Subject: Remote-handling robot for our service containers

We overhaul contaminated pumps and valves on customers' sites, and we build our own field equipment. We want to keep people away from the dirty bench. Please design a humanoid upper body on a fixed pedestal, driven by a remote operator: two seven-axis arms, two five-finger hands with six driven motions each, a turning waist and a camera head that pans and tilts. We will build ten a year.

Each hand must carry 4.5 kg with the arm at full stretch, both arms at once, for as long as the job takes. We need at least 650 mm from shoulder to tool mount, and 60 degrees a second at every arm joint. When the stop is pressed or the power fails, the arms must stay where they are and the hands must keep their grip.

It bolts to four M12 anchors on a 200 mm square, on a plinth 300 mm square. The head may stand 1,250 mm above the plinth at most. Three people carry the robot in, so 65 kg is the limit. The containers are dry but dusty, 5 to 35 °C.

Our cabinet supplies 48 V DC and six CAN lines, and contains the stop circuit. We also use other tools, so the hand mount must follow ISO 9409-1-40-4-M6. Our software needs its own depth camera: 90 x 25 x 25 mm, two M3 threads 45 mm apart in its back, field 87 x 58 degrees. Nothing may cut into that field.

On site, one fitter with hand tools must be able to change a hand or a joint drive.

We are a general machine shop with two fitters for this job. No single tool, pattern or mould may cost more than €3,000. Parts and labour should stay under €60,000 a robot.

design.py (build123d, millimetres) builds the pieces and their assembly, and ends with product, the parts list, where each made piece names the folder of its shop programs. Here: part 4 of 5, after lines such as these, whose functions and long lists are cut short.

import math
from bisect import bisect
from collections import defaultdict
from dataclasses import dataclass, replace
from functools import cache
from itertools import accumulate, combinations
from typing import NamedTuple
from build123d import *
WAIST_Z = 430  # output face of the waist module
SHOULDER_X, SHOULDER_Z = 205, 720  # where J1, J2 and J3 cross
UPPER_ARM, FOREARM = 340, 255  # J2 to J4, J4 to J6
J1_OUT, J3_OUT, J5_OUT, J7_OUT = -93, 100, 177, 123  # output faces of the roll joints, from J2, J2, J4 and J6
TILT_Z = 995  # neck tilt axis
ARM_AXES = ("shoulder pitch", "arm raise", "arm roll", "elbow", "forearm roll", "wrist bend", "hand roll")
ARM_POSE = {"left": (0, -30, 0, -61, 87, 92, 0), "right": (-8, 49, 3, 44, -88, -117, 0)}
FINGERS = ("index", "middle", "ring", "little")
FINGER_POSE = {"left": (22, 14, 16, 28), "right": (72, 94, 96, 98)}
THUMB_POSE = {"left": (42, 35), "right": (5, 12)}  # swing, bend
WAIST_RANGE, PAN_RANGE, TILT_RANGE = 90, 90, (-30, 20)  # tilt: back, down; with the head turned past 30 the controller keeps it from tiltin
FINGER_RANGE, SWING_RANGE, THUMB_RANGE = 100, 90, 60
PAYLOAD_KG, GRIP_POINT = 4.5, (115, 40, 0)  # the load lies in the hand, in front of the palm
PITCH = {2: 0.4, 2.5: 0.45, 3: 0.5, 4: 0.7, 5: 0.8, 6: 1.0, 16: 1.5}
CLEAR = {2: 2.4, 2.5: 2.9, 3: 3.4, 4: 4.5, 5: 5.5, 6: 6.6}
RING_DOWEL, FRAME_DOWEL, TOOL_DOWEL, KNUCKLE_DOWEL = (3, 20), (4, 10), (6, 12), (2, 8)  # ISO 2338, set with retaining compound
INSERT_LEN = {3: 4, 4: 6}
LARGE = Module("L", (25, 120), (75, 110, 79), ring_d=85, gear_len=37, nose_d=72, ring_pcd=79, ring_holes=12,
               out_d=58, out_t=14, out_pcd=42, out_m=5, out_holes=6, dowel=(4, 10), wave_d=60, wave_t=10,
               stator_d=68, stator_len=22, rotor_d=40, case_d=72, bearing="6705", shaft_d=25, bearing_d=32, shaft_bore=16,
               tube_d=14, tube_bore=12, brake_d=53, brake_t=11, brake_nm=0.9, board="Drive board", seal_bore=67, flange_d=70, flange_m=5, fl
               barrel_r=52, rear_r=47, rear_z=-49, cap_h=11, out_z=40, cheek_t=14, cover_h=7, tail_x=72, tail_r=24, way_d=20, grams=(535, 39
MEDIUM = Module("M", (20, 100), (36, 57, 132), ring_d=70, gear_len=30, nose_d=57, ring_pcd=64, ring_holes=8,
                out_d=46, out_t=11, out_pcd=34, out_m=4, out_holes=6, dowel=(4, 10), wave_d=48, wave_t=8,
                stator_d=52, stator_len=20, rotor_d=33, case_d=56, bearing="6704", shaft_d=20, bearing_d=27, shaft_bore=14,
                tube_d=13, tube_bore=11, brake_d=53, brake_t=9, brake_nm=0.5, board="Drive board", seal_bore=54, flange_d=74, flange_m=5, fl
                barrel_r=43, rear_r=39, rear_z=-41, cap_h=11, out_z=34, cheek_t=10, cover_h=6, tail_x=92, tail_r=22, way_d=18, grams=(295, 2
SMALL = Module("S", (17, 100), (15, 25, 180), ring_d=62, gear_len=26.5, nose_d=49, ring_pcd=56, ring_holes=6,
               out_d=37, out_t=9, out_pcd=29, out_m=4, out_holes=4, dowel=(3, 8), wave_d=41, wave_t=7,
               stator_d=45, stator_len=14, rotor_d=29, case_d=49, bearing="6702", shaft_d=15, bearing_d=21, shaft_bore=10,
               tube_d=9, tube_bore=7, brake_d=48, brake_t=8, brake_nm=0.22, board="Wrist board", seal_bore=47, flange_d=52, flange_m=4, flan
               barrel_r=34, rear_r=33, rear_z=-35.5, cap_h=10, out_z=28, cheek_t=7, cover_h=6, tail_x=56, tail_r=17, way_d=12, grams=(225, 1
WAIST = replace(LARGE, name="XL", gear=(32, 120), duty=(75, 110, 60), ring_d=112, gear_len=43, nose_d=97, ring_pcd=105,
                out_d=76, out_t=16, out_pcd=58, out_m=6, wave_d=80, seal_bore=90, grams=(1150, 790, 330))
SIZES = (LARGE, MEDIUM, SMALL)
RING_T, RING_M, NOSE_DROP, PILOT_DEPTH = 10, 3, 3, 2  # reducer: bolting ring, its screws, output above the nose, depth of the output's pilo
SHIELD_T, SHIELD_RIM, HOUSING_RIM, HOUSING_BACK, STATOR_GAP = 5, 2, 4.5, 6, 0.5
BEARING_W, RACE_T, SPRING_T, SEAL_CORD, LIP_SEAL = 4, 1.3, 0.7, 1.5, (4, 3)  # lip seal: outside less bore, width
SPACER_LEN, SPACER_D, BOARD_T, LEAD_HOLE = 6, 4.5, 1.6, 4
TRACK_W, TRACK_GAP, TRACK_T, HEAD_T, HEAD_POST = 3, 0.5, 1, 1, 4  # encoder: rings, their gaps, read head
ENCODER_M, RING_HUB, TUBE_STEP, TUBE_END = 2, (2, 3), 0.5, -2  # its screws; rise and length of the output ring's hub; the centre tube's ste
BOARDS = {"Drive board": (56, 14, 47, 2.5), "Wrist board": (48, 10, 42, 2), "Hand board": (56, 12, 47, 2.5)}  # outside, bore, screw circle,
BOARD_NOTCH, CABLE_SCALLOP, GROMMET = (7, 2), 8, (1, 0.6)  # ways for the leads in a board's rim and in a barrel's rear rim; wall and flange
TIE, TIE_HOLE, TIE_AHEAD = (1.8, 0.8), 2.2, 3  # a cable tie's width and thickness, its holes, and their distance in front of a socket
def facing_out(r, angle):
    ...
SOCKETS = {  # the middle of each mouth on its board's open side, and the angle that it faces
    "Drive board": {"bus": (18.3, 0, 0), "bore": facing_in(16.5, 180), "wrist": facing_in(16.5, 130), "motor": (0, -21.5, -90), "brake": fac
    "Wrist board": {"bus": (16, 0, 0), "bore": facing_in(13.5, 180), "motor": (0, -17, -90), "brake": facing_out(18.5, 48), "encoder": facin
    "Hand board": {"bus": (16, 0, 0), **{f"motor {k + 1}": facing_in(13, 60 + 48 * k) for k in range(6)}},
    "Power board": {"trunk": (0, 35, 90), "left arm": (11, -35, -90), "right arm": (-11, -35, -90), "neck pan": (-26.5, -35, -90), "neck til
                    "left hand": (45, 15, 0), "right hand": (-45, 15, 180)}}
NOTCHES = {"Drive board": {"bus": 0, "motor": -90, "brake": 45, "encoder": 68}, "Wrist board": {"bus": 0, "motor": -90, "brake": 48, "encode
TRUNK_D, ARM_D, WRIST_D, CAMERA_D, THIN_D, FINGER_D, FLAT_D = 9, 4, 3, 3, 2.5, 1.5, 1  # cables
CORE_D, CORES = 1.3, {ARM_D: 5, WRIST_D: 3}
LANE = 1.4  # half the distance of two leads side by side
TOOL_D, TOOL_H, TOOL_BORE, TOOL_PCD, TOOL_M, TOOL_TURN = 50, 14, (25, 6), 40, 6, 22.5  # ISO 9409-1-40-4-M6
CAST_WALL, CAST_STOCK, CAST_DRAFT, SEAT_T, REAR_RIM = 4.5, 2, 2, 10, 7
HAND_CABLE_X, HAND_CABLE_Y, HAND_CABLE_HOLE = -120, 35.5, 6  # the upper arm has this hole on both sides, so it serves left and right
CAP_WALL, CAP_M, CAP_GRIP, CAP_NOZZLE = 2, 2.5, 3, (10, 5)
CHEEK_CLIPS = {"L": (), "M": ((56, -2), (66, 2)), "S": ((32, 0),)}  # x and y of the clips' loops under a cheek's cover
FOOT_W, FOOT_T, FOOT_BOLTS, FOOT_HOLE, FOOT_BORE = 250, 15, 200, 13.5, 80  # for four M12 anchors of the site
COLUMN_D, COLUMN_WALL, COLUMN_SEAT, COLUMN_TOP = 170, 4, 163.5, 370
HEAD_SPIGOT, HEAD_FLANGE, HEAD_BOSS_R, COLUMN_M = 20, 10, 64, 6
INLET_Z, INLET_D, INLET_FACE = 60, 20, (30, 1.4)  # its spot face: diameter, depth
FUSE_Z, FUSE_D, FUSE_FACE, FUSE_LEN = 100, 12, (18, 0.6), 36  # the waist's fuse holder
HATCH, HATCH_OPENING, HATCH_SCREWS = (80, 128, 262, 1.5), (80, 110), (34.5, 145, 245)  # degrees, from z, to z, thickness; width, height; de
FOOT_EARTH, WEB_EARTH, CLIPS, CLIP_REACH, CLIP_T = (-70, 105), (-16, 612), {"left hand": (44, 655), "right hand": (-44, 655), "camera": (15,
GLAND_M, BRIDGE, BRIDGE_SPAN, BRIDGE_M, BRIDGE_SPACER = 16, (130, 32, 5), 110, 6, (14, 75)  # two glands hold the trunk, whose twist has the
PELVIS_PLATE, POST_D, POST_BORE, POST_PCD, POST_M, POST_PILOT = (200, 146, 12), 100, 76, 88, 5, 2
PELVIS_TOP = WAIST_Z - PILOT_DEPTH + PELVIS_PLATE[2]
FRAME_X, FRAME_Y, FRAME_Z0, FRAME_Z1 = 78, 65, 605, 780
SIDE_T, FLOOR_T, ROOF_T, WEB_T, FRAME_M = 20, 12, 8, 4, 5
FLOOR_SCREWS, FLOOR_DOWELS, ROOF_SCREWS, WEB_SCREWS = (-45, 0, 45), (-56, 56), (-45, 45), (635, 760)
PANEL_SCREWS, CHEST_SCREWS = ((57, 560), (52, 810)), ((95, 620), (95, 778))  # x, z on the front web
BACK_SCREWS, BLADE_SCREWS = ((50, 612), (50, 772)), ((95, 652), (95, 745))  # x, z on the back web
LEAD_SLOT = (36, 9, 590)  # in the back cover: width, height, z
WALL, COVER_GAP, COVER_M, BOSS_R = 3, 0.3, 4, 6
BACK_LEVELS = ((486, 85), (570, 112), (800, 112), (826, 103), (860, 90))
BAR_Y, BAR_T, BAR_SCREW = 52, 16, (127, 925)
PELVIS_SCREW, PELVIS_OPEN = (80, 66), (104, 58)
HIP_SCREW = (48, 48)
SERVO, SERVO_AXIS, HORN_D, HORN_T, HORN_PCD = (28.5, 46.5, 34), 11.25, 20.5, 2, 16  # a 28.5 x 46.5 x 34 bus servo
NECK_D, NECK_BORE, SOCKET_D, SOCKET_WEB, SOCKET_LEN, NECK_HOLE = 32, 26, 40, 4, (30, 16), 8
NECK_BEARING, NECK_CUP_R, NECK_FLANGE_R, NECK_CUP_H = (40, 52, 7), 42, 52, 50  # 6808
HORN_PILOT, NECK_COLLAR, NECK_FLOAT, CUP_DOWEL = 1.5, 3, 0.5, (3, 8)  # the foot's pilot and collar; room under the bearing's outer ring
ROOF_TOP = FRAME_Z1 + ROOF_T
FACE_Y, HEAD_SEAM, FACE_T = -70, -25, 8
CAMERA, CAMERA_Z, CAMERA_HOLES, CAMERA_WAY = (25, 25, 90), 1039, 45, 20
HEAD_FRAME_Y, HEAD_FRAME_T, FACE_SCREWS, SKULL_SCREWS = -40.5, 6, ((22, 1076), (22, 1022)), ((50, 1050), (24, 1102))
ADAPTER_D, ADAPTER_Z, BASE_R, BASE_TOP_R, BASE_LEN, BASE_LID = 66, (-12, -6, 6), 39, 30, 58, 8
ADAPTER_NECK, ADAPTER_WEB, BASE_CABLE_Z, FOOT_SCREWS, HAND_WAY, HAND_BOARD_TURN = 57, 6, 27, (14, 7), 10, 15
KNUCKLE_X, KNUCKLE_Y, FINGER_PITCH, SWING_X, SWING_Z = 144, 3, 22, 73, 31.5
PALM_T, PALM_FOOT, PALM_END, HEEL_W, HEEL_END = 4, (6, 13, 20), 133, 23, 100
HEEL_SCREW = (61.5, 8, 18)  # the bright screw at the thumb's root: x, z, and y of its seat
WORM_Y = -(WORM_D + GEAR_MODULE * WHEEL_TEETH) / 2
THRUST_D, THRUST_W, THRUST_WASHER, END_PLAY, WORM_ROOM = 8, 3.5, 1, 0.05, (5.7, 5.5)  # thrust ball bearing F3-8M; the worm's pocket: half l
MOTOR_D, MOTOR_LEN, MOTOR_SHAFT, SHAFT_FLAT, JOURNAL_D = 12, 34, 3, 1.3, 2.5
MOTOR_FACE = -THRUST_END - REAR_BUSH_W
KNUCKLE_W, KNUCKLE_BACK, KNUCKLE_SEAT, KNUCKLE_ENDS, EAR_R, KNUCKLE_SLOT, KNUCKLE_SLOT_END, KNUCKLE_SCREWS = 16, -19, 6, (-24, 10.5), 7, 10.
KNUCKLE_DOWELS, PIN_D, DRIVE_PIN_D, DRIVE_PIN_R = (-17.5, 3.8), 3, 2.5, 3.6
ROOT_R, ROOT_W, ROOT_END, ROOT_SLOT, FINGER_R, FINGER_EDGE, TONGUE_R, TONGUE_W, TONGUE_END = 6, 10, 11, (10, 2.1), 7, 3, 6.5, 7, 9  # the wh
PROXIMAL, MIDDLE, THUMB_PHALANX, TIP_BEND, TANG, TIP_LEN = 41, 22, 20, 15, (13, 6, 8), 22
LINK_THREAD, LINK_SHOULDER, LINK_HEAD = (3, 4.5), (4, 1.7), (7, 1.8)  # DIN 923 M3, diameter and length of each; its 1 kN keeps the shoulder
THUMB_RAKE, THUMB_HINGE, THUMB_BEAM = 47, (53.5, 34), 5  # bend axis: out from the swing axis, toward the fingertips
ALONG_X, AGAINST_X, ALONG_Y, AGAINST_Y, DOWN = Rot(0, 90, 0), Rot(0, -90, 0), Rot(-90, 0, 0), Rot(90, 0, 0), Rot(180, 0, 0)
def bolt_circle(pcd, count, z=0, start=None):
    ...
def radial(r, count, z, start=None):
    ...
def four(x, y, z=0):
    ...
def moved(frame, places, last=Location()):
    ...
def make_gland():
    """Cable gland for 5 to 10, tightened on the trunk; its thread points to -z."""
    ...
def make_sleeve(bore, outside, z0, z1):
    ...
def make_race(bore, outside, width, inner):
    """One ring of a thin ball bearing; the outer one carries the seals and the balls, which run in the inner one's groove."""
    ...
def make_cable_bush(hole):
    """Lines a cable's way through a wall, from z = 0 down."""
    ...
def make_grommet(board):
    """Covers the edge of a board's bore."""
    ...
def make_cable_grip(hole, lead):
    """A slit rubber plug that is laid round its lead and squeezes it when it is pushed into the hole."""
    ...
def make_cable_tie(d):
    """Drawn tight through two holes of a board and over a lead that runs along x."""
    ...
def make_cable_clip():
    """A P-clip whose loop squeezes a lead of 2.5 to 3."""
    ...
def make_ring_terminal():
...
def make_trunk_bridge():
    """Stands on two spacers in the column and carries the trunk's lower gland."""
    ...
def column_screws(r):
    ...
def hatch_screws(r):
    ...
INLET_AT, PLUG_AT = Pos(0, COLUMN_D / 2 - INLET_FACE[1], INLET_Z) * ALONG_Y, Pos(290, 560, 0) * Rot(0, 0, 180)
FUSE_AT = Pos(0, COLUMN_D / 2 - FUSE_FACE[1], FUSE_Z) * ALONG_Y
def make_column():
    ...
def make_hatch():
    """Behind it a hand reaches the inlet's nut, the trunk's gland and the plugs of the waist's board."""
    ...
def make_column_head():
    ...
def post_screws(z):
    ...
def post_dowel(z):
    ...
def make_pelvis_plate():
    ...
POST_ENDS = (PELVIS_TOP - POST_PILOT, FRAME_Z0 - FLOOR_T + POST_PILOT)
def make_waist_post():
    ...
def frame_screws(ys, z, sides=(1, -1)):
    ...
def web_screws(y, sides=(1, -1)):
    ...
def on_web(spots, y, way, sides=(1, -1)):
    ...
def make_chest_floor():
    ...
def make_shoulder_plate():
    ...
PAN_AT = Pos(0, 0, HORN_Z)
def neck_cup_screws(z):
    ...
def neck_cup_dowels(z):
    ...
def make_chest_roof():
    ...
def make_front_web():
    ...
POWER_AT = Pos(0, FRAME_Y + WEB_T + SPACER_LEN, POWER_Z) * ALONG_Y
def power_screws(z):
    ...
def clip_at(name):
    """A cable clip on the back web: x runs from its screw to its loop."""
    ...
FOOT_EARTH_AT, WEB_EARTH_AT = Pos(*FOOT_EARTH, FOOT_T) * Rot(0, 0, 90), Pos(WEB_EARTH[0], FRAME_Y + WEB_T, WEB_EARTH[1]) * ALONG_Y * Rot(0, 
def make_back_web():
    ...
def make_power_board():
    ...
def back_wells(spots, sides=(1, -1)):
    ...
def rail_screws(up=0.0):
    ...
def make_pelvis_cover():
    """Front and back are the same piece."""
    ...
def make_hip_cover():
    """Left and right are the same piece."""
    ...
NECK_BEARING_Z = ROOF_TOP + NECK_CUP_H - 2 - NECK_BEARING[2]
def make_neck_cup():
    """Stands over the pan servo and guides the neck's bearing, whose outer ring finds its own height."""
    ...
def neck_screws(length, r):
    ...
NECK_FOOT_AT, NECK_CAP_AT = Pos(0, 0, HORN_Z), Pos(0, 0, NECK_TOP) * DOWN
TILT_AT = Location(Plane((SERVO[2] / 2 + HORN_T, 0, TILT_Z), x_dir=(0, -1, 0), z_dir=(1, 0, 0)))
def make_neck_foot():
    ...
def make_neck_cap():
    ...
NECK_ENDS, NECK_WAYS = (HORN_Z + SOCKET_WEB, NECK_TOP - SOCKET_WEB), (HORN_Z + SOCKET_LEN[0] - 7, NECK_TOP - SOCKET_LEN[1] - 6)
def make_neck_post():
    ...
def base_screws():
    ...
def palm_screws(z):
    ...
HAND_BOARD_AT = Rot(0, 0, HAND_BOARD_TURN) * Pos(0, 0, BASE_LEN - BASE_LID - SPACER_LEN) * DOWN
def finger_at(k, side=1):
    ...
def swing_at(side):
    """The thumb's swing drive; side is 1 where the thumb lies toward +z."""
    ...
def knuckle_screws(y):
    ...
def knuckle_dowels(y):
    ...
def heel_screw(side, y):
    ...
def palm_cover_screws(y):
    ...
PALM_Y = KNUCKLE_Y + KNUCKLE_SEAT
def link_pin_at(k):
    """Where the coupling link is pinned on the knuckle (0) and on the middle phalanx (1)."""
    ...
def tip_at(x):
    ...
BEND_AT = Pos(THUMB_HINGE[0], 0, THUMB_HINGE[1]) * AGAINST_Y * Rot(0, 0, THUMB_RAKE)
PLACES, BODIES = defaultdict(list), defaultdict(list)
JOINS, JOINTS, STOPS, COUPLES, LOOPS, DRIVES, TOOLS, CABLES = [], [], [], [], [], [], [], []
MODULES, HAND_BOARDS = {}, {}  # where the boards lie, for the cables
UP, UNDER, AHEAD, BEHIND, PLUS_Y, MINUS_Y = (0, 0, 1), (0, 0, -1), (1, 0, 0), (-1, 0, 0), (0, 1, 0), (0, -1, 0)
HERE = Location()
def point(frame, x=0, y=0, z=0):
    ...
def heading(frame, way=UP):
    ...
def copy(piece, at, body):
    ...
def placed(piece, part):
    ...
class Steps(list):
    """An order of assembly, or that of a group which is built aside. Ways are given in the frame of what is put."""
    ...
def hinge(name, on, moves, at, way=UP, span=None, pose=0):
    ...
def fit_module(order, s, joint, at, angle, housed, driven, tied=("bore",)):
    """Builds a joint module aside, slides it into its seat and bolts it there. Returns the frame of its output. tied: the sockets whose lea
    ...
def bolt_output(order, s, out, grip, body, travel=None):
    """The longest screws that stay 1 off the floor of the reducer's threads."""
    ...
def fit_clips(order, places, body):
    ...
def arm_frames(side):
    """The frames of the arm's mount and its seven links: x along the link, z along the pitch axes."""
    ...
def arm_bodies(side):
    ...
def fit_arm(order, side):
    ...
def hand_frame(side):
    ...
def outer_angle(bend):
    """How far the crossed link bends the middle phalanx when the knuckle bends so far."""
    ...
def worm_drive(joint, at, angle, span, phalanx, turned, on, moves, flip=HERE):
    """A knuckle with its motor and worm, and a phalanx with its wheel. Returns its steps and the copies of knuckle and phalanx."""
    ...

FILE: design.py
def finger(joint, at, bend, hand):
    inner, outer, link = f"{joint} proximal", f"{joint} middle", f"{joint} link"
    steps, knuckle, _ = worm_drive(joint, at, bend, FINGER_RANGE, "Proximal phalanx", Steps(), hand, inner)
    pip = at * Rot(0, 0, bend) * Pos(PROXIMAL, 0, 0) * Rot(0, 0, outer_angle(bend))
    a, b = at * link_pin_at(0), pip * link_pin_at(1)
    middle = steps.put("Middle phalanx", pip, outer, AHEAD, 30)
    hinge_pin = steps.put("Hinge pin", pip * Pos(0, 0, -KNUCKLE_W / 2), outer, travel=30)
    steps.put("Finger link", Location(Plane(a.position, x_dir=b.position - a.position, z_dir=heading(at))) * Pos(0, 0, 0.1), link, travel=20)
    steps.put("Link screw", a, hand, travel=20)
    steps.put("Link screw", b, outer, travel=20)
    JOINS.extend([[hinge_pin, middle, "glue"], [steps.put("Fingertip", pip * tip_at(MIDDLE), outer, AHEAD, 25), middle, "glue"]])
    hinge(outer, inner, outer, pip)
    hinge(link, hand, link, a)
    LOOPS.append({"between": [outer, link], "at": point(b), "axis": heading(b)})
    return steps, knuckle


def fix_knuckle(order, at, knuckle, grip, length, body):
    """Two dowels aim a knuckle, two screws hold it."""
    order.dowels(KNUCKLE_DOWEL, moved(at, knuckle_dowels(KNUCKLE_SEAT)), knuckle, body, travel=15)
    order.screws("Button", 2.5, length, moved(at, knuckle_screws(KNUCKLE_SEAT + grip)), body, 15)


def thumb_frames(side):
    way, (swing, _) = 1 if side == "right" else -1, THUMB_POSE[side]
    at, flip = hand_frame(side) * swing_at(way), DOWN if way > 0 else HERE
    return at, flip, at * Rot(0, 0, swing) * flip * BEND_AT


def thumb(side, hand):
    (at, flip, bend_at), (swing, bend), root, tip = thumb_frames(side), THUMB_POSE[side], f"{side} thumb base", f"{side} thumb"
    outer, held, bone = worm_drive(f"{side} thumb bend", bend_at, bend, THUMB_RANGE, "Thumb phalanx", Steps(), root, tip)
    JOINS.append([outer.put("Fingertip", bend_at * Rot(0, 0, bend) * tip_at(THUMB_PHALANX), tip, AHEAD, 25), bone, "glue"])
    steps, knuckle, beam = worm_drive(f"{side} thumb swing", at, swing, SWING_RANGE, "Thumb base", Steps(), hand, root, flip)
    JOINS.append([steps.put("Thumb cover", bend_at, root, AHEAD, 60), beam, "glue"])
    steps.group(f"{side} thumb bend", outer, bend_at, AHEAD, 60)
    fix_knuckle(steps, bend_at, held, THUMB_BEAM, 10, root)
    return steps, knuckle

def fit_hand(order, side, body):
    h, way, hand, palm = hand_frame(side), 1 if side == "right" else -1, Steps(), Steps()
    axis = h * ALONG_X * Rot(0, 0, 0 if way > 0 else 180)
    plate = palm.put("Palm plate", h, body)
    palm.bushes(HAND_WAY, [h * Pos(BASE_LEN, 0, 0) * AGAINST_X], plate, body)
    steps, knuckle = thumb(side, body)
    palm.group(f"{side} thumb", steps, h * swing_at(way), AHEAD, 70)
    fix_knuckle(palm, h * swing_at(way), knuckle, PALM_T, 10, body)
    for k, (name, bend) in enumerate(zip(FINGERS, FINGER_POSE[side])):
        steps, knuckle = finger(f"{side} {name}", h * finger_at(k, way), bend, body)
        palm.group(f"{side} {name}", steps, h, AHEAD, 70)
        fix_knuckle(palm, h * finger_at(k, way), knuckle, PALM_T, 10, body)
    hand.grip(HAND_CABLE_HOLE, axis * radial(BASE_R - 1, 1, BASE_CABLE_Z, HAND_BOARD_TURN)[0], hand.put("Hand base", axis, body), body)
    hand.group(f"{side} palm", palm, h, AHEAD, 30)
    hand.screws("Cap", 3, 14, moved(axis, palm_screws(BASE_LEN - BASE_LID), DOWN), body, 80)
    board = HAND_BOARDS[side] = axis * HAND_BOARD_AT
    hand.many("Spacer M2.5", moved(board, board_screws("Hand board", -SPACER_LEN)), body, 70)
    hand.put("Hand board", board, body)
    hand.screws("Cap", 2.5, 12, moved(board, board_screws("Hand board", BOARD_T)), body, 70)
    front = Steps()
    front.bonded_inserts(moved(h, palm_cover_screws(PALM_Y + PALM_T)), front.put(f"Palm cover {side}", h, body), body)
    hand.group(f"{side} palm cover", front)
    hand[-1] = {"put": hand[-1]["put"], "path": [heading(h, (0, 6, 0)), heading(h, (0, 0, -110 * way))]}
    hand.put(f"Hand back {side}", h, body, MINUS_Y, 50)
    hand.screws("Cap", 3, 20, moved(h, palm_cover_screws(PALM_Y - 12)), body)
    hand.put("Heel screw", h * heel_screw(way, HEEL_SCREW[2]), body, travel=15)
    order.put("Hand adapter", axis, body, travel=40)
    order.screws("Button", TOOL_M, 14, moved(axis, tool_screws(TOOL_H + ADAPTER_WEB)), body)
    order.group(f"{side} hand", hand, h, AHEAD, 40)
    TOOLS.append({"on": plate, "at": point(h, *GRIP_POINT), "payload_kg": PAYLOAD_KG})
    order.screws("Countersunk", 3, 10, moved(axis, base_screws()), body)


def fit_earth(order, at, body):
    order.put("Ring terminal", at, body)
    order.screws("Button", 4, 5, [at * Pos(0, 0, CLIP_T)], body)


def fit_pedestal(order):
    foot = order.put("Foot", HERE, "base")
    column = order.put("Column", HERE, "base")
    JOINS.append([column, foot, "weld"])  # MIG fillets
    for name, at, face, under in (("Inlet", INLET_AT, INLET_FACE, 5.2), ("Fuse holder", FUSE_AT, FUSE_FACE, 3.5)):
        order.put(name, at, "base")
        order.append({"put": [copy(f"{name} nut", at * Pos(0, 0, face[1] - COLUMN_WALL - under), "base")], "path": [[0, -40, 0], [0, 0, 400]]})
    fit_earth(order, FOOT_EARTH_AT, "base")
    bridge = Pos(0, 0, FOOT_T + BRIDGE_SPACER[1])
    order.many("Bridge spacer", bridge_screws(FOOT_T), "base", COLUMN_TOP)
    holder = Steps()
    holder.put("Trunk bridge", bridge, "base")
    holder.put("Trunk gland", bridge * Pos(0, 0, BRIDGE[2]), "base", travel=20)
    order.group("trunk bridge", holder, travel=COLUMN_TOP)
    order.screws("Cap", BRIDGE_M, 90, moved(bridge, bridge_screws(BRIDGE[2])), "base", COLUMN_TOP)
    order.put("Column head", HERE, "base")
    order.screws("Button", COLUMN_M, 12, column_screws(COLUMN_D / 2), "base")
    hinge("waist", "base", "torso", Pos(0, 0, WAIST_Z), span=(-WAIST_RANGE, WAIST_RANGE))
    out = fit_module(order, WAIST, "waist", Pos(0, 0, WAIST_Z), 0, "base", "torso", tied=())
    order.put("Hatch", HERE, "base", PLUS_Y)
    order.screws("Button", COVER_M, 6, hatch_screws(COLUMN_D / 2 + HATCH[3]), "base")
    pelvis = Steps()
    post = pelvis.put("Waist post", HERE, "torso")
    pelvis.dowels(FRAME_DOWEL, post_dowel(POST_ENDS[1]) + moved(HERE, post_dowel(POST_ENDS[0]), DOWN), post, "torso")
    pelvis.put("Pelvis plate", HERE, "torso", UNDER)
    pelvis.screws("Countersunk", POST_M, 20, moved(HERE, post_screws(WAIST_Z - PILOT_DEPTH), DOWN), "torso")
    order.group("pelvis", pelvis)
    bolt_output(order, WAIST, out, PELVIS_TOP - POST_PILOT - WAIST_Z, "torso", 200)
    for turn in (0, 180):
        order.put("Pelvis cover", Rot(0, 0, turn), "torso", MINUS_Y)
    order.screws("Button", COVER_M, 12, four(*PELVIS_SCREW, PELVIS_TOP + 4), "torso")
    for turn in (0, 180):
        order.put("Hip cover", Rot(0, 0, turn), "torso", UP, 350)
    order.screws("Cap", COVER_M, 16, four(*HIP_SCREW, PELVIS_TOP + 6), "torso", 80)


def fit_chest(order):
    frame = Steps()
    floor = frame.put("Chest floor", HERE, "torso")
    frame.put("Trunk gland", Pos(0, 0, FRAME_Z0), "torso", travel=20)
    frame.dowels(FRAME_DOWEL, frame_screws(FLOOR_DOWELS, FRAME_Z0), floor, "torso")
    for turn in (0, 180):
        frame.put("Shoulder plate", Rot(0, 0, turn), "torso")
    frame.screws("Cap", FRAME_M, 16, moved(HERE, frame_screws(FLOOR_SCREWS, FRAME_Z0 - FLOOR_T + 5), DOWN), "torso")
    order.group("chest frame", frame)
    order.screws("Cap", POST_M, 20, post_screws(FRAME_Z0), "torso", 220)
    order.put("Front web", HERE, "torso", MINUS_Y)
    order.put("Back web", HERE, "torso", PLUS_Y)
    order.screws("Button", FRAME_M, 12, web_screws(FRAME_Y + WEB_T) + web_screws(-FRAME_Y - WEB_T), "torso")
    order.many("Spacer M2.5", moved(POWER_AT, power_screws(-SPACER_LEN)), "torso")
    order.put("Power board", POWER_AT, "torso")
    order.screws("Cap", 2.5, 12, moved(POWER_AT, power_screws(BOARD_T)), "torso")
    fit_clips(order, list(map(clip_at, CLIPS)), "torso")
    fit_earth(order, WEB_EARTH_AT, "torso")


def fit_neck(order):
    """The bearing is pressed on the foot by its inner ring, aside. The pan servo lies loose until the foot's pilot has centred it, and is screwed down last."""
    roof, spindle, cap = Steps(), Steps(), Steps()
    roof.dowels(CUP_DOWEL, neck_cup_dowels(ROOF_TOP), roof.put("Chest roof", HERE, "torso"), "torso")
    pan = roof.unit([("Neck servo", "torso"), ("Neck servo horn", "neck")], PAN_AT)
    roof.put("Neck cup", HERE, "torso")
    roof.screws("Cap", 3, 10, neck_cup_screws(ROOF_TOP + 4), "torso", 70)
    foot = spindle.put("Neck foot", NECK_FOOT_AT, "neck")
    inner, _ = spindle.unit([("Bearing 6808 inner", "neck"), ("Bearing 6808 outer", "torso")], Pos(0, 0, NECK_BEARING_Z), UNDER, 30)
    JOINS.append([inner, foot, "press"])
    roof.group("neck foot", spindle, travel=40)
    roof.screws("Cap", 2, 8, moved(NECK_FOOT_AT, bolt_circle(HORN_PCD, 4, SOCKET_WEB)), "neck", 60)
    roof.screws("Cap", 2.5, 12, moved(PAN_AT, servo_back_holes(), Pos(0, 0, ROOF_T)), "torso")
    order.group("chest roof", roof)
    order.screws("Countersunk", FRAME_M, 16, frame_screws(ROOF_SCREWS, ROOF_TOP), "torso")
    post = order.put("Neck post", HERE, "neck")
    for host, d, z in zip((foot, post), (SOCKET_D, NECK_D), NECK_WAYS):
        order.bushes(NECK_HOLE, radial(d / 2, 1, z, 90), host, "neck")
    order.screws("Button", 3, 8, moved(NECK_FOOT_AT, neck_screws(SOCKET_LEN[0], SOCKET_D / 2)), "neck")
    cap.put("Neck cap", NECK_CAP_AT, "neck")
    tilt = cap.unit([("Neck servo", "neck"), ("Neck servo horn", "head")], TILT_AT, MINUS_Y)
    cap.screws("Cap", 2.5, 8, moved(TILT_AT, servo_end_holes(), Pos(0, 0, SOCKET_WEB)), "neck")
    order.group("tilt servo", cap)
    order.screws("Button", 3, 8, moved(NECK_CAP_AT, neck_screws(SOCKET_LEN[1], SOCKET_D / 2)), "neck")
    for name, on, moves, at, span, by in (("neck pan", "torso", "neck", PAN_AT, (-PAN_RANGE, PAN_RANGE), pan), ("neck tilt", "neck", "head", TILT_AT, TILT_RANGE, tilt)):
        hinge(name, on, moves, at, span=span)
        DRIVES.append({"joint": name, "by": by, "rated": 0.8, "peak": 4.1, "speed": 90, "brake": False})


def fit_head(order):
    face, eye, wall = Steps(), Steps(), HEAD_FRAME_Y + HEAD_FRAME_T
    shell = face.put("Face shell", HERE, "head")
    face.bonded_inserts(on_web(FACE_SCREWS, HEAD_FRAME_Y, ALONG_Y) + on_web(SKULL_SCREWS, HEAD_SEAM, ALONG_Y), shell, "head")
    JOINS.extend([face.put(piece, HERE, "head", MINUS_Y), shell, "glue"] for piece in ("Window", "Face trim"))
    frame = eye.put("Head frame", HERE, "head")
    eye.put("Camera", HERE, "head", MINUS_Y)
    eye.bushes(CAMERA_WAY, [Pos(0, wall, CAMERA_Z) * ALONG_Y], frame, "head")
    eye.screws("Cap", 3, 10, camera_holes(wall), "head")
    face.group("camera", eye, HERE, PLUS_Y)
    face.screws("Cap", 3, 10, on_web(FACE_SCREWS, wall, ALONG_Y), "head")
    order.group("face", face, HERE, MINUS_Y)
    order.screws("Cap", 2, 10, moved(TILT_AT, bolt_circle(HORN_PCD, 4, HEAD_FRAME_T)), "head")
    order.put("Skull", HERE, "head", PLUS_Y)
    order.screws("Cap", 3, 12, on_web(SKULL_SCREWS, HEAD_SEAM + 8, ALONG_Y), "head", 120)


def fit_covers(order):
    panel, sides = Steps(), (("left", 1), ("right", -1))
    shell = panel.put("Centre panel", HERE, "torso")
    panel.inserts(COVER_M, on_web(PANEL_SCREWS, -FRAME_Y - WEB_T, ALONG_Y), shell, "torso")
    JOINS.append([panel.put("Panel top", HERE, "torso"), shell, "glue"])
    order.group("centre panel", panel, HERE, MINUS_Y, 200)
    order.screws("Cap", COVER_M, 10, on_web(PANEL_SCREWS, -FRAME_Y, ALONG_Y), "torso", 160)
    for side, way in sides:
        front, flip = Steps(), lambda places: [Location(Plane((way * at.position.X, at.position.Y, at.position.Z), z_dir=(way * heading(at)[0], 0, heading(at)[2]))) for at in places]
        shell = front.put(f"Chest front {side}", HERE, "torso")
        front.inserts(COVER_M, on_web(CHEST_SCREWS, -FRAME_Y - WEB_T, ALONG_Y, (way,)), shell, "torso")
        front.inserts(3, flip(rail_screws()), shell, "torso")
        strut = Steps()
        strut.bonded_inserts(on_web([BAR_SCREW], BAR_Y, ALONG_Y, (way,)), strut.put(f"Shoulder frame {side}", HERE, "torso"), "torso")
        JOINS.append([front.put(f"Chest inset {side}", HERE, "torso", MINUS_Y, 30), shell, "glue"])
        front.group(f"{side} shoulder frame", strut)
        front.screws("Button", 3, 8, flip(rail_screws(4)), "torso")
        order.group(f"{side} chest front", front, HERE, MINUS_Y, 110)
        order.screws("Cap", COVER_M, 10, on_web(CHEST_SCREWS, -FRAME_Y, ALONG_Y, (way,)), "torso", 160)
    for side, way in sides:
        order.put(f"Chest back {side}", HERE, "torso", PLUS_Y)
        order.screws("Cap", COVER_M, 10, back_wells(BLADE_SCREWS, (way,)), "torso", 60)
    back = Steps()
    shell = back.put("Back cover", HERE, "torso")
    JOINS.append([back.put("Back top", Rot(0, 0, 180), "torso"), shell, "glue"])
    order.group("back cover", back, HERE, PLUS_Y)
    order.screws("Cap", COVER_M, 10, back_wells(BACK_SCREWS), "torso", 60)
    order.put("Yoke bar", HERE, "torso", PLUS_Y)
    order.screws("Cap", 3, 12, on_web([BAR_SCREW], BAR_Y + 8, ALONG_Y), "torso")


def build():
    # The arms' leads are cut and crimped beforehand: supply and CAN pair have a plug each, and bushes and grips are slit.
    # The boards of J3, J5 and J7 are plugged before their modules go in; the other ends of those leads are reached under the joint caps.
    # The trunk, the motors' leads and each end that passes a centre tube get their plug housings after threading. The order lists no cables
    order = Steps()
    fit_pedestal(order)
    fit_chest(order)
    fit_neck(order)
    for side in ARM_POSE:
        fit_arm(order, side)
    fit_covers(order)
    fit_head(order)
    order.put("Camera plug", PLUG_AT, "base")
    return order


# ================================================================ cables
BEND, SLACK = 3.1, {"L": (-67, -59, 16), "S": (-53, -46, 10)}  # least radius in diameters; the turn of slack behind J1 and J5: from x, to x, half width
PAN_BOW_Y, PAN_BOW_R = 45, 10  # the bow of slack that lets the tilt servo's lead follow the pan: distance behind the neck, radius
LOOP_R, SLOT_Y, SOCKET_H = 70, BACK_LEVELS[1][1] + 25, {"trunk": 5, "left arm": 5, "right arm": 5}


def on(body, frame, *corners, sweep=0):
    """Corners of a cable that move with a body; sweep is the radius of a loop that hangs free."""
    return [(body, (frame * Pos(*corner)).position, sweep) for corner in corners]


def rounded_way(radius, runs):
    """Runs straight from corner to corner and rounds each at the radius, or as near to its sweep as there is room: body, place and direction of each point."""
    stops = [stop for run in runs for stop in run]
    legs = [b[1] - a[1] for a, b in zip(stops, stops[1:])]
    half = [0, *(math.tan(math.radians(a.get_angle(b)) / 2) for a, b in zip(legs, legs[1:])), 0]
    wish = [tan * max(radius, sweep) for tan, (_, _, sweep) in zip(half, stops)]
    share = [min(1, leg.length / max(a + b, 1e-6)) for leg, a, b in zip(legs, wish, wish[1:])]
    through = [(*stops[0][:2], legs[0])]
    for k, (body, corner, _) in enumerate(stops[1:-1], 1):
        reach = wish[k] * min(share[k - 1], share[k])
        through += [(body, corner + way * reach * leg.normalized(), leg) for way, leg in ((-1, legs[k - 1]), (1, legs[k]))]
    through.append((*stops[-1][:2], legs[-1]))
    apart = [b for a, b in zip(through, through[1:]) if (b[1] - a[1]).length > 0.2]
    return [(body, at, way.normalized()) for body, at, way in (through[0], *apart)]


def lay(d, through):
    CABLES.append({"d": d, "finish": "black rubber", "through": [[body, [round(v, 2) for v in at], [round(v, 4) for v in way]] for body, at, way in through]})


def cable(d, *runs):
    lay(d, rounded_way(BEND * d, runs))


def loom(d, *runs):
    """Loose cores side by side, d across together."""
    spread = (d - CORE_D) / 2
    through = rounded_way(BEND * CORE_D + spread, runs)
    across = [Plane((0, 0, 0), z_dir=through[0][2]).x_dir]
    for (_, _, a), (_, _, b) in zip(through, through[1:]):
        across.append(across[-1] - (a + b) * (across[-1].dot(b) / (1 + a.dot(b))))
    for k in range(CORES[d]):
        turn = 2 * math.pi * k / CORES[d]
        lay(CORE_D, [(body, at + (u * math.cos(turn) + way.cross(u) * math.sin(turn)) * spread, way) for (body, at, way), u in zip(through, across)])


def at_socket(body, frame, board, name, z, out):
    """The mouth of a socket, and a corner straight in front of it."""
    x, y, facing = SOCKETS[board][name]
    return on(body, frame * Pos(x, y, z) * Rot(0, 0, facing), (0, 0, 0), (out, 0, 0))


def from_power(name, out):
    return at_socket("torso", POWER_AT, "Power board", name, BOARD_T + SOCKET_H.get(name, 3.7), out)


def from_drive(joint, name, d, out):
    s, board, housed = MODULES[joint]
    return at_socket(housed, board, s.board, name, BOARD_T + d / 2 + 0.1, out)


def through_bore(joint, name, d):
    """From a socket through its tie, over the grommet, to the module's axis."""
    s, board, housed = MODULES[joint]
    return from_drive(joint, name, d, TIE_AHEAD + TIE[0]) + on(housed, board, (0, 0, BOARD_T + d / 2 + 3 * GROMMET[1]))


def lay_module_leads():
    """Motor, brake and encoder each have a lead that comes round the board's rim in a notch, to a socket on its open side."""
    for s, board, housed in MODULES.values():
        rim, low, top, y = BOARDS[s.board][0] / 2 - 0.6 * FLAT_D, FLAT_D / 2 - HEAD_POST, BOARD_T + 1.2, lead_hole(s, 0).position.Y
        at = lambda name, r, z, aside=0: (*facing_out(r, NOTCHES[s.board][name] + aside)[:2], z)
        starts = {"motor": [(0, y, s.board_z - s.floor - STATOR_GAP), (0, y, s.board_z - s.back + 1.5), at("motor", rim, low)],
                  "brake": [at("brake", rim - 7, low, -25), at("brake", rim, low)], "encoder": [at("encoder", track_r(s, 2) + 1.5, low), at("encoder", rim, low)]}
        for name, start in starts.items():
            cable(FLAT_D, on(housed, board, *start, at(name, rim, top)), at_socket(housed, board, s.board, name, top, 1)[:1])


def into_barrel(s, d, y=0, over=0):
    """From a link's hollow under the module's seat, through the scallop in the rear rim, to the level of the board's top."""
    r, z = s.case_d / 2 + d / 2 + 0.6, s.out_z + s.board_z - BOARD_T - d / 2 - 0.1 - over
    run = s.out_z + s.seat - SEAT_T - 2 - d / 2 - (2 if d < ARM_D and s is not SMALL else 0)
    return [(-r - 5 * d, y, run), (-r, y, min(run, z + 6 * d + 2 + over)), (-r, y, z)]


def slack_turn(s, d, y=0):
    """A loose turn in the hollow behind a roll joint, which opens and closes with it, and on into the next barrel."""
    (x0, x1, r), ((_, _, low), *onward) = SLACK[s.name], into_barrel(s, d, y)
    return [(x0 - 20, y, 0), (x0, y, 0), (x0, y + r, 0), (x0, y + r, r), ((x0 + x1) / 2, -r, r), (x1, -r, low), (x1, y, low), *onward]


def over_cheek(s, d, clip=0):
    """Out of a pitch module, along the cheek under its cover and through its clip, and above the way down into the next link."""
    face, clips = s.out_z + s.cheek_t, CHEEK_CLIPS[s.name][clip:clip + 1]
    y, z = clips[0][1] if clips else 0, face + s.cover_h - 1.9 - d / 2
    return [(0, y, z), *((x, y, face + 1.2 + CLIP_T) for x, _ in clips), (s.tail_x - 0.8 * d, y, z)]


def lay_arm(side, way):
    f, b, j = arm_frames(side), arm_bodies(side), [f"{side} {axis}" for axis in ARM_AXES]
    out_of = lambda k, d, name="bore": through_bore(j[k], name, d)
    into = lambda k, d, out=0: from_drive(j[k], "bus", d, out)[::-1][0 if out else 1:]
    loom(ARM_D, from_power(f"{side} arm", 18), on("torso", HERE, (way * 11, 45, 765)), into(0, ARM_D, 765 - SHOULDER_Z - SOCKETS["Drive board"]["bus"][0]))
    loom(ARM_D, out_of(0, ARM_D), on(b[1], f[1], *slack_turn(LARGE, ARM_D)), into(1, ARM_D))
    loom(ARM_D, out_of(1, ARM_D), on(b[2], f[2], *over_cheek(LARGE, ARM_D), (LARGE.tail_x - 0.8 * ARM_D, 0, 0)), out_of(2, ARM_D)[::-1])
    loom(ARM_D, from_drive(j[2], "bus", ARM_D, 13), on(b[3], f[3], (-115, 0, -30), (-80, 0, -19), *into_barrel(MEDIUM, ARM_D, -LANE)[1:]), into(3, ARM_D))
    loom(WRIST_D, out_of(3, WRIST_D, "wrist"), on(b[4], f[4], *over_cheek(MEDIUM, WRIST_D), (MEDIUM.tail_x - 0.8 * WRIST_D, -2, SOCKETS["Wrist board"]["bus"][0] + 10)), into(4, WRIST_D, 10))
    loom(WRIST_D, out_of(4, WRIST_D), on(b[5], f[5], *slack_turn(SMALL, WRIST_D, LANE)), into(5, WRIST_D))
    loom(WRIST_D, out_of(5, WRIST_D), on(b[6], f[6], *over_cheek(SMALL, WRIST_D)), into(6, WRIST_D, 4))
    # The hand's cable passes the shoulder and the last two joints outside, in loops that are long enough for their ranges.
    entry = Pos(HAND_CABLE_X, 0, 0)
    behind, loop = {"left": ([(110, 270, 620), (225, 190, 665)], [(262, 40, 636), (325, -15, 578), (395, -15, 640)]),
                    "right": ([(-110, 270, 630), (-225, 215, 705)], [(-305, 110, 715), (-335, -25, 690)])}[side]
    clip = clip_at(f"{side} hand") * Pos(CLIP_REACH, 0, 1.2 + CLIP_T)
    x, y, z = clip.position
    over, top = into_barrel(MEDIUM, THIN_D, 2, 4), into_barrel(SMALL, THIN_D, -LANE, 2.2)
    cap, base = SMALL.rear_z - SMALL.cap_h - CAP_NOZZLE[1], HAND_BOARDS[side]
    inlet = BASE_LEN - BASE_LID - SPACER_LEN - BASE_CABLE_Z
    cable(THIN_D, from_power(f"{side} hand", 15), on("torso", HERE, (x, y, z + 16), (x, y, z - 18), (way * 13, 88, LEAD_SLOT[2]), (way * 13, SLOT_Y, LEAD_SLOT[2])),
          on("torso", HERE, *behind, sweep=LOOP_R), on(b[2], HERE, *loop, sweep=LOOP_R),
          on(b[3], f[3] * entry, (0, way * 66, 0), sweep=22), on(b[3], f[3] * entry, (0, way * 5, 0)), on(b[3], f[3], (-80, 4, -19), *over[1:], (0, 2, over[-1][2])),
          on(b[4], f[4], *over_cheek(MEDIUM, THIN_D, 1), (MEDIUM.tail_x - 2, 2, 1.5)),
          on(b[5], f[5], (J5_OUT - FOREARM, -LANE, 0), (-54, -LANE, 0), *top, (-15, -5.5, top[-1][2]), (0, 0, top[-1][2])), on(b[5], f[5], (0, 0, cap - 16), sweep=14),
          on(b[6], f[6], *(((58, -55, cap - 39), (105, -55, cap - 37)) if side == "right" else ((40, 80, cap - 12), (115, 80, cap - 15))), sweep=LOOP_R),
          on(b[7], base, (BASE_R + 17, 0, inlet), sweep=16), on(b[7], base, (29, 0, inlet), (23, 0, BOARD_T + 1.4)), at_socket(b[7], base, "Hand board", "bus", BOARD_T + 1.4, 1)[:1])


def lay_hand(side):
    """Six leads from the gear motors, through the palm's foot and the hand board's bore, to its sockets."""
    h, way, body, board = hand_frame(side), 1 if side == "right" else -1, f"{side} hand", HAND_BOARDS[side]
    rear, y, (_, _, bend_at) = MOTOR_FACE - MOTOR_LEN, KNUCKLE_Y + WORM_Y, thumb_frames(side)
    leads = []
    for k in range(4):
        z = finger_at(k).position.Z
        lane = (0.4, math.copysign(2.6, z)) if abs(z) > FINGER_PITCH else (2.2, math.copysign(1.6, z))
        leads.append((on(body, h, (KNUCKLE_X + rear, y, z), (KNUCKLE_X + rear - 5, y, z), (KNUCKLE_X + rear - 5, *lane)), lane))
    z = way * (SWING_Z + rear)
    leads.append((on(body, h, (SWING_X, y, z), (SWING_X, y, z - way * 5), (SWING_X, 3, z - way * 5), (SWING_X, 0.3, 0)), (0.3, 0)))
    leads.append((on(f"{side} thumb base", bend_at, (rear, WORM_Y, 0), (rear - 11, WORM_Y, 0), (rear - 6, WORM_Y, way * 16), (rear - 4, WORM_Y + 22, way * 16)) + on(body, h, (92, 14, way * 44), (82.6, 2.2, way * 30), (82.6, 3, 0)), (3, 0)))
    sockets = [f"motor {k}" for k in range(1, 7)]
    for run, lane in leads:
        below = on(body, h, (BASE_LEN - BASE_LID - SPACER_LEN - BOARD_T - 1.5, *lane))
        mouth = lambda name: at_socket(body, board, "Hand board", name, BOARD_T + 1.5, 1)[:1]
        name = min(sockets, key=lambda name: (mouth(name)[0][1] - below[0][1]).length)
        sockets.remove(name)
        cable(FINGER_D, run, below, mouth(name))


def lay_cables():
    inlet, slot_z, (foot, top), (x, y, z) = COLUMN_D / 2 - INLET_FACE[1] - 14, LEAD_SLOT[2], NECK_WAYS, (clip_at("camera") * Pos(CLIP_REACH, 0, 1.2 + CLIP_T)).position
    cable(TRUNK_D, on("base", HERE, (2, inlet, INLET_Z), (0, 0, INLET_Z), (0, 0, WAIST_Z - 60)), on("torso", HERE, (0, 0, FRAME_Z0 - FLOOR_T), (0, 0, 660)), from_power("trunk", 32)[::-1])
    tabs = COLUMN_D / 2 - FUSE_FACE[1] - FUSE_LEN
    cable(ARM_D, on("base", HERE, (-5.5, inlet, INLET_Z), (-8, 32, INLET_Z), (-6, 32, FUSE_Z - 3), (0, tabs, FUSE_Z - 3)))
    cable(ARM_D, on("base", HERE, (0, tabs, FUSE_Z + 3), (0, 32, FUSE_Z + 3), (-32, 0, 160)), from_drive("waist", "bus", ARM_D, 14)[::-1])
    lay_module_leads()
    for side, way in (("left", 1), ("right", -1)):
        lay_arm(side, way)
        lay_hand(side)
    cable(THIN_D, from_power("neck pan", 23), on("torso", HERE, (-24, 55, 770), (0, -26, 770), (0, -26, 803), (0, -SERVO_AXIS, 803)))
    socket = from_power("neck tilt", 0)[0]
    aside, behind, _ = socket[1]
    cable(THIN_D, [socket], on("torso", HERE, (aside, behind, foot), (aside, PAN_BOW_Y, foot), sweep=PAN_BOW_R), on("neck", HERE, (1.7, PAN_BOW_Y, foot), sweep=PAN_BOW_R),
          on("neck", HERE, (1.7, 0, foot), (1.7, 0, top), (1.7, 30, top), (1.7, 30, TILT_Z - 10), (1.7, SERVO[0] / 2, TILT_Z - 10)))
    cable(CAMERA_D, on("head", HERE, (0, HEAD_FRAME_Y + HEAD_FRAME_T, CAMERA_Z), (0, 36, CAMERA_Z)), on("neck", HERE, (-1.6, 36, top), (-1.6, 0, top), (-1.6, 0, foot)),
          on("torso", HERE, (-1.6, 84, foot), (x, 100, 790), (x, 100, z + 55), (x, y, z + 18), (x, y, slot_z), (x - 2, SLOT_Y, slot_z)), on("torso", HERE, (105, 150, 590), (160, 170, 487), sweep=LOOP_R),
          on("base", HERE, (440, 420, 100), (500, 520, 4), sweep=LOOP_R), on("base", PLUG_AT, (-50, 0, 4), (0, 0, 4), sweep=LOOP_R))
    cable(THIN_D, on("torso", WEB_EARTH_AT, (13, 0, 2), (WEB_EARTH[1] - slot_z, 0, 2)), on("torso", HERE, (-5, SLOT_Y, slot_z)), on("torso", HERE, (-112, 150, 590), (-142, 160, 490), sweep=LOOP_R),
          on("base", HERE, (-118, 150, 250), (-90, 330, FOOT_T + 2), sweep=LOOP_R), on("base", FOOT_EARTH_AT, (290, 0, 2), (13, 0, 2), sweep=LOOP_R))  # earth strap


# ================================================================ pieces
ALU, CAST_ALU, GREY, DARK, GLOSS, BLACK_ALU = "aluminium 6061-T6", "aluminium A356", "#6c6f78 paint", "#26272c paint", "#0c0c0e paint", "#141416 paint"


def made(name, material, finish, **more):
    return {name: {"folder": name.lower().replace(" ", "_"), "material": material, "finish": finish, **more}}


def bought(name, what, finish, material, grams, **more):
    return {name: {"bought": what, "finish": finish, "material": material, "grams": grams, **more}}


def tapped(places, m, depth):
    return [{"male": False, "d": m, "pitch": PITCH[m], "from": point(at), "to": point(at, z=-depth)} for at in places]


def gear_pieces(s):
    n, g = s.name, s.grams
    reducer = f"strain wave reducer unit size {s.gear[0]}, {s.gear[1]}:1, hollow, with crossed-roller bearing and lip seal"
    return {
        **made(f"Motor housing {n}", ALU, "aluminium"), **made(f"End shield {n}", "steel C45", "blackened steel"), **made(f"Centre tube {n}", "stainless steel 304", "stainless steel"),
        **bought(f"Reducer ring {n}", reducer, "steel", "steel", g[0]),
        **bought(f"Reducer output {n}", reducer, "steel", "steel", g[1], threads=tapped(bolt_circle(s.out_pcd, s.out_holes), s.out_m, s.out_t - 1.5)),
        **bought(f"Wave generator {n}", reducer, "steel", "steel", g[2]),
        f"O-ring {n}": {"bought": f"ORING {s.seal_bore}x{SEAL_CORD}"}}


def module_pieces(s):
    n, g = s.name, s.grams
    motor = f"frameless brushless motor {s.stator_d} x {s.stator_len}, 48 V, with temperature sensor"
    bearing, brake = f"ball bearing {s.bearing}-2RS {s.shaft_d} x {s.bearing_d} x {BEARING_W}", f"spring-applied brake 48 V 4 W, {s.brake_nm} N m, bore {s.shaft_d - 1} with two flats"
    encoder = f"dual inductive absolute encoder 3.3 V, hubs of bore {s.tube_d - TUBE_STEP} and {s.shaft_d - 3} for set screws"
    wall, hub = ring_walls(s)
    return {
        **made(f"Rotor shaft {n}", "alloy steel 42CrMo4", "blackened steel"), **made(f"Output flange {n}", "steel C45", "blackened steel"),
        **made(f"Joint cap {n}", "resin", GLOSS), **made(f"Cheek cover {n}", "resin", GLOSS),
        **bought(f"Stator {n}", motor, "copper", "steel", g[3]),
        **bought(f"Rotor {n}", motor, "blackened steel", "steel", g[4]),
        **bought(f"Bearing {s.bearing} inner", bearing, "steel", "steel", round(s.shaft_d / 8)), **bought(f"Bearing {s.bearing} outer", bearing, "steel", "steel", round(s.shaft_d / 5)),
        **bought(f"Wave spring {n}", f"wave spring washer for a {s.bearing_d} bore, free height 1.6", "steel", "spring steel", 0.5),
        **bought(f"Lip seal {n}", f"shaft seal {s.tube_d} x {s.tube_d + LIP_SEAL[0]} x {LIP_SEAL[1]}", "black rubber", "rubber NBR", 0.7),
        **bought(f"Motor encoder ring {n}", encoder, "aluminium", "aluminium", 3, threads=tapped([motor_ring_screw(s, wall)], ENCODER_M, wall)),
        **bought(f"Output encoder ring {n}", encoder, "aluminium", "aluminium", 1.5, threads=tapped([output_ring_screw(s, hub)], ENCODER_M, hub)),
        **bought(f"Encoder head {n}", encoder, "green", "FR4", 2),
        **bought(f"Brake {n}", brake, "zinc steel", "steel", g[5] - 6, threads=[thread for row in brake_threads(s) for thread in tapped(*row)]),
        **bought(f"Brake disc {n}", brake, "steel", "steel", 6)}

def pieces():
    servo, motor, neck = "bus servo 12 V, 4.1 N m, with absolute encoder", "coreless gear motor 12 mm, 12 V 4 W, 83:1, with encoder", "ball bearing 6808-2RS 40 x 52 x 7"
    standard = {"Cap": "ISO4762", "Button": "ISO7380", "Countersunk": "ISO10642", "Set": "ISO4026"}
    table = [
        *map(gear_pieces, (*SIZES, WAIST)), *map(module_pieces, SIZES),
        *(made(name, CAST_ALU, GLOSS) for name in ("Shoulder", "Shoulder yoke", "Upper arm", "Forearm", "Wrist", "Wrist yoke")),
        *(made(name, ALU, "aluminium") for name in ("Column head", "Pelvis plate", "Waist post", "Chest floor", "Shoulder plate", "Chest roof", "Front web", "Back web", "Neck cup",
                                                    "Neck foot", "Neck post", "Head frame", "Face trim", "Tool flange", "Knuckle", "Palm plate", "Trunk bridge")),
        *(made(name, ALU, BLACK_ALU) for name in ("Neck cap", "Hand adapter", "Hand base", "Proximal phalanx", "Middle phalanx", "Thumb knuckle", "Thumb phalanx", "Thumb base")),
        *(made(name, "PETG", GREY) for name in ("Centre panel", "Back cover", "Pelvis cover", "Hip cover")),
        *(made(name, "resin", GREY) for name in ("Panel top", "Back top", "Face shell", "Skull")),
        *(made(f"{name} {side}", material, finish) for side in ARM_POSE for name, material, finish in (
            ("Chest front", "PETG", "#55575e paint"), ("Chest back", "PETG", "#55575e paint"), ("Shoulder frame", "resin", "#94969c paint"), ("Chest inset", "resin", DARK),
            ("Palm cover", "resin", BLACK_ALU), ("Hand back", "resin", BLACK_ALU))),
        *(made(name, "FR4", "green") for name in (*BOARDS, "Power board")),
        made("Foot", "mild steel S235", "#3a3a40 paint"), made("Column", "mild steel S235", "#3a3a40 paint"), made("Hatch", "steel DC01", "#3a3a40 paint"),
        made("Yellow ring", ALU, "#e3b53a paint"), made("Yoke bar", "PETG", DARK),
        made("Window", "acrylic", "#08080c plastic"), made("Thumb cover", "resin", BLACK_ALU), made("Fingertip", "rubber NBR", "black rubber"),
        made("Worm", "case-hardening steel 16MnCr5", "steel"), *(made(name, "phosphor bronze", "bronze") for name in ("Worm wheel", "Nose bush", "Rear bush")),
        made("Finger link", "stainless steel 304", "stainless steel"),
        bought("Link screw", "slotted shoulder screw DIN 923 M3 x 1.6", "blackened steel", "steel", 0.9, threads=[{"male": True, "d": LINK_THREAD[0], "pitch": 0.5, "from": [0, 0, 0], "to": [0, 0, -LINK_THREAD[1]]}]),
        bought("Trunk gland", "cable gland M16 x 1.5 with strain relief, for 5 to 10", "black plastic", "PA6", 6, threads=[{"male": True, "d": GLAND_M, "pitch": 1.5, "from": [0, 0, 0], "to": [0, 0, -8]}]),
        bought("Neck servo", servo, "black plastic", "aluminium", 76, threads=tapped(servo_back_holes() + servo_end_holes(), 2.5, 5)),
        bought("Neck servo horn", servo, "aluminium", "aluminium", 6, threads=tapped(bolt_circle(HORN_PCD, 4), 2, 4.8)),
        bought("Finger motor", motor, "steel", "steel", 22), bought("Finger motor shaft", motor, "steel", "steel", 1),
        *(bought(f"Thrust bearing {half} washer", f"thrust ball bearing F3-8M {MOTOR_SHAFT} x {THRUST_D} x {THRUST_W}", "steel", "steel", grams) for half, grams in (("shaft", 0.6), ("housing", 0.3))),
        bought("Bearing 6808 inner", neck, "steel", "steel", 12), bought("Bearing 6808 outer", neck, "steel", "steel", 21),
        bought("Camera", "stereo depth camera 90 x 25 x 25, field 87 x 58 degrees, USB 5 V", "#55585c paint", "aluminium", 72, threads=tapped(camera_holes(HEAD_FRAME_Y), 3, 5)),
        bought("Inlet", "circular panel connector M20, 2 poles of 30 A and 12 for signals", "chrome", "brass", 45, threads=[{"male": True, "d": INLET_D, "pitch": 1.5, "from": [0, 0, 0], "to": [0, 0, -14]}]),
        bought("Fuse holder", "panel fuse holder M12 with fuse 5 x 20, 6.3 A, 125 V DC", "black plastic", "PA6", 8, threads=[{"male": True, "d": FUSE_D, "pitch": 1, "from": [0, 0, 0], "to": [0, 0, -11]}]),
        bought("Fuse holder nut", "lock nut M12 x 1", "chrome", "brass", 2, threads=[{"male": False, "d": FUSE_D, "pitch": 1, "from": [0, 0, 3], "to": [0, 0, 0]}]),
        *(bought(name, f"slit rubber cable bush, hole {name.split()[-1]}", "black rubber", "rubber NBR", 0.2) for name in PLACES if name.startswith("Cable bush")),
        *(bought(name, f"rubber grommet, hole {name.split()[-1]}, for a panel of {BOARD_T}", "black rubber", "rubber NBR", 0.2) for name in PLACES if name.startswith("Grommet")),
        *(bought(name, f"slit rubber strain relief grommet, hole {name.split()[-1]}", "black rubber", "rubber NBR", round(int(name.split()[-1]) ** 2 / 180, 1)) for name in PLACES if name.startswith("Cable grip")),
        *(bought(name, f"cable tie {TIE[0]} wide, on a lead of {name.split()[-1]}", "black plastic", "PA6", 0.1) for name in PLACES if name.startswith("Cable tie")),
        bought("Cable clip", "P-clip for a lead of 2.5 to 3, hole 3.4", "black plastic", "PA6", 0.2), bought("Ring terminal", "toothed crimp ring terminal M4, 2.5 mm2", "zinc steel", "copper", 0.7),
        bought("Bonded insert", "grooved brass bush M3, 4 x 4, for bonding with epoxy", "brass", "brass", 0.2, threads=tapped([HERE], 3, INSERT_LEN[3])),
        bought("Blanking plug", f"rubber blanking plug, hole {HAND_CABLE_HOLE}", "black rubber", "rubber NBR", 0.2),
        bought("Camera plug", "USB type A plug, moulded on its lead", "black plastic", "PVC", 8),
        bought("Inlet nut", "lock nut M20 x 1.5", "chrome", "brass", 7, threads=[{"male": False, "d": INLET_D, "pitch": 1.5, "from": [0, 0, 4], "to": [0, 0, 0]}]),
        bought("Spacer M2.5", f"round spacer for M2.5, {SPACER_LEN} long", "aluminium", "aluminium", 0.2),
        bought("Bridge spacer", f"round spacer for M{BRIDGE_M}, {BRIDGE_SPACER[0]} x {BRIDGE_SPACER[1]}", "aluminium", "aluminium", 24),
        {"Heel screw": {"bought": "ISO7380 M2.5x10", "finish": "stainless steel"}},
        {name: {"bought": f"ISO2338 {name.split()[-1]}"} for name in PLACES if name.startswith("Dowel")},
        {"Hinge pin": {"bought": f"ISO2338 {PIN_D}x{KNUCKLE_W}"}, "Drive pin": {"bought": f"ISO2338 {DRIVE_PIN_D}x{ROOT_W}"}},
        {f"Insert M{m}": {"bought": f"INSERT M{m}x{length}"} for m, length in INSERT_LEN.items()},
        {name: {"bought": f"{standard[name.split()[0]]} {name.split()[-1]}", "finish": "blackened steel"} for name in PLACES if " screw M" in name}]
    return {name: entry for part in table for name, entry in part.items()}


def show():
    def arms(angles, fingers, thumb):
        move = {}
        for side, way in (("left", 1), ("right", -1)):
            move |= {f"{side} {axis}": way * angle - pose for axis, angle, pose in zip(ARM_AXES, angles, ARM_POSE[side])}
            move |= {f"{side} {name}": fingers - pose for name, pose in zip(FINGERS, FINGER_POSE[side])}
            move |= {f"{side} thumb {axis}": angle - pose for axis, angle, pose in zip(("swing", "bend"), thumb, THUMB_POSE[side])}
        return move

    reach, grip = (30, -62, 15, -50, -20, 20, 10), (30, -62, 15, -55, -20, 25, 10)
    lift, release = (5, -62, -10, -55, 20, 25, -10), (5, -62, -10, -48, 20, 18, -10)
    return [{"move": arms(reach, 20, (20, 5)) | {"neck tilt": 20}, "seconds": 1.8},
            {"move": arms(grip, 50, (45, 30)), "seconds": 0.7},
            {"move": arms(lift, 50, (45, 30)) | {"waist": 45, "neck pan": 25, "neck tilt": 10}, "seconds": 0.9},
            {"move": {"waist": -48, "neck pan": -30}, "seconds": 1.6},
            {"move": arms(release, 25, (25, 10)), "seconds": 0.6},
            {"move": {drive["joint"]: 0 for drive in DRIVES}, "seconds": 1.7}]


if __name__ == "__main__":
    order = build()
    lay_cables()
    assembly = Compound(children=[
        *placed("Foot", make_foot()),  # Foot
        *placed("Column", make_column()),  # Column
        *placed("Inlet", make_inlet()),  # Inlet
        *placed("Inlet nut", make_lock_nut(INLET_D, 24, 4)),  # Inlet nut
        *placed("Fuse holder", make_fuse_holder()),  # Fuse holder
        *placed("Fuse holder nut", make_lock_nut(FUSE_D, 15, 3)),  # Fuse holder nut
        *placed("Ring terminal", make_ring_terminal()),  # Ring terminal
        *placed("Bridge spacer", make_sleeve(CLEAR[BRIDGE_M], BRIDGE_SPACER[0], 0, BRIDGE_SPACER[1])),  # Bridge spacer
        *placed("Trunk bridge", make_trunk_bridge()),  # Trunk bridge
        *placed("Trunk gland", make_gland()),  # Trunk gland
        *placed("Column head", make_column_head()),  # Column head
        *placed("Rotor shaft L", make_rotor_shaft(LARGE)),  # Rotor shaft L
        *placed("Lip seal L", make_lip_seal(LARGE)),  # Lip seal L
        *placed("Bearing 6705 inner", make_race(LARGE.shaft_d, LARGE.bearing_d, BEARING_W, True)),  # Bearing 6705 inner
        *placed("Bearing 6705 outer", make_race(LARGE.shaft_d, LARGE.bearing_d, BEARING_W, False)),  # Bearing 6705 outer
        *placed("Rotor L", make_rotor(LARGE)),  # Rotor L
        *placed("Motor housing XL", make_motor_housing(WAIST)),  # Motor housing XL
        *placed("Stator L", make_stator(LARGE)),  # Stator L
        *placed("Wave spring L", make_sleeve(LARGE.bearing_d - 2 * RACE_T, LARGE.bearing_d - 0.2, 0, SPRING_T)),  # Wave spring L
        *placed("End shield XL", make_end_shield(WAIST)),  # End shield XL
        *placed("Wave generator XL", make_wave_generator(WAIST)),  # Wave generator XL
        *placed("O-ring XL", make_seal(WAIST)),  # O-ring XL
        *placed("Reducer ring XL", make_reducer_ring(WAIST)),  # Reducer ring XL
        *placed("Reducer output XL", make_reducer_output(WAIST)),  # Reducer output XL
        *placed("Dowel 3x20", make_dowel(*RING_DOWEL)),  # Dowel 3x20
        *placed("Dowel 4x10", make_dowel(*FRAME_DOWEL)),  # Dowel 4x10
        *placed("Brake L", make_brake(LARGE)),  # Brake L
        *placed("Brake disc L", make_brake_disc(LARGE)),  # Brake disc L
        *placed("Motor encoder ring L", make_motor_ring(LARGE)),  # Motor encoder ring L
        *placed("Centre tube XL", make_centre_tube(WAIST)),  # Centre tube XL
        *placed("Output encoder ring L", make_output_ring(LARGE)),  # Output encoder ring L
        *placed("Encoder head L", make_encoder_head(LARGE)),  # Encoder head L
        *placed("Drive board", make_round_board("Drive board")),  # Drive board
        *placed("Grommet 14", make_grommet("Drive board")),  # Grommet 14
        *placed("Hatch", make_hatch()),  # Hatch
        *placed("Waist post", make_waist_post()),  # Waist post
        *placed("Pelvis plate", make_pelvis_plate()),  # Pelvis plate
        *placed("Pelvis cover", make_pelvis_cover()),  # Pelvis cover
        *placed("Hip cover", make_hip_cover()),  # Hip cover
        *placed("Chest floor", make_chest_floor()),  # Chest floor
        *placed("Shoulder plate", make_shoulder_plate()),  # Shoulder plate
        *placed("Front web", make_front_web()),  # Front web
        *placed("Back web", make_back_web()),  # Back web
        *placed("Spacer M2.5", make_sleeve(CLEAR[2.5] - 0.2, SPACER_D, 0, SPACER_LEN)),  # Spacer M2.5
        *placed("Power board", make_power_board()),  # Power board
        *placed("Cable clip", make_cable_clip()),  # Cable clip
        *placed("Chest roof", make_chest_roof()),  # Chest roof
        *placed("Neck servo", make_servo()),  # Neck servo
        *placed("Neck servo horn", make_servo_horn()),  # Neck servo horn
        *placed("Neck cup", make_neck_cup()),  # Neck cup
        *placed("Bearing 6808 inner", make_race(*NECK_BEARING, True)),  # Bearing 6808 inner
        *placed("Bearing 6808 outer", make_race(*NECK_BEARING, False)),  # Bearing 6808 outer
        *placed("Neck foot", make_neck_foot()),  # Neck foot
        *placed("Neck post", make_neck_post()),  # Neck post
        *placed("Cable bush 8", make_cable_bush(NECK_HOLE)),  # Cable bush 8
        *placed("Neck cap", make_neck_cap()),  # Neck cap
        *placed("Motor housing L", make_motor_housing(LARGE)),  # Motor housing L
        *placed("End shield L", make_end_shield(LARGE)),  # End shield L
        *placed("Wave generator L", make_wave_generator(LARGE)),  # Wave generator L
        *placed("O-ring L", make_seal(LARGE)),  # O-ring L
        *placed("Reducer ring L", make_reducer_ring(LARGE)),  # Reducer ring L
        *placed("Reducer output L", make_reducer_output(LARGE)),  # Reducer output L
        *placed("Centre tube L", make_centre_tube(LARGE)),  # Centre tube L
        *placed("Cable tie 4", make_cable_tie(ARM_D)),  # Cable tie 4
        *placed("Output flange L", make_output_flange(LARGE)),  # Output flange L
        *placed("Shoulder", make_link(SHOULDER)),  # Shoulder
        *placed("Joint cap L", make_joint_cap(LARGE)),  # Joint cap L
        *placed("Shoulder yoke", make_link(SHOULDER_YOKE)),  # Shoulder yoke
        *placed("Cable bush 20", make_cable_bush(LARGE.way_d)),  # Cable bush 20
        *placed("Cheek cover L", make_cheek_cover(LARGE)),  # Cheek cover L
        *placed("Upper arm", make_link(UPPER)),  # Upper arm
        *placed("Cable grip 6", make_cable_grip(HAND_CABLE_HOLE, THIN_D)),  # Cable grip 6
        *placed("Blanking plug", make_blanking_plug()),  # Blanking plug
        *placed("Rotor shaft M", make_rotor_shaft(MEDIUM)),  # Rotor shaft M
        *placed("Lip seal M", make_lip_seal(MEDIUM)),  # Lip seal M
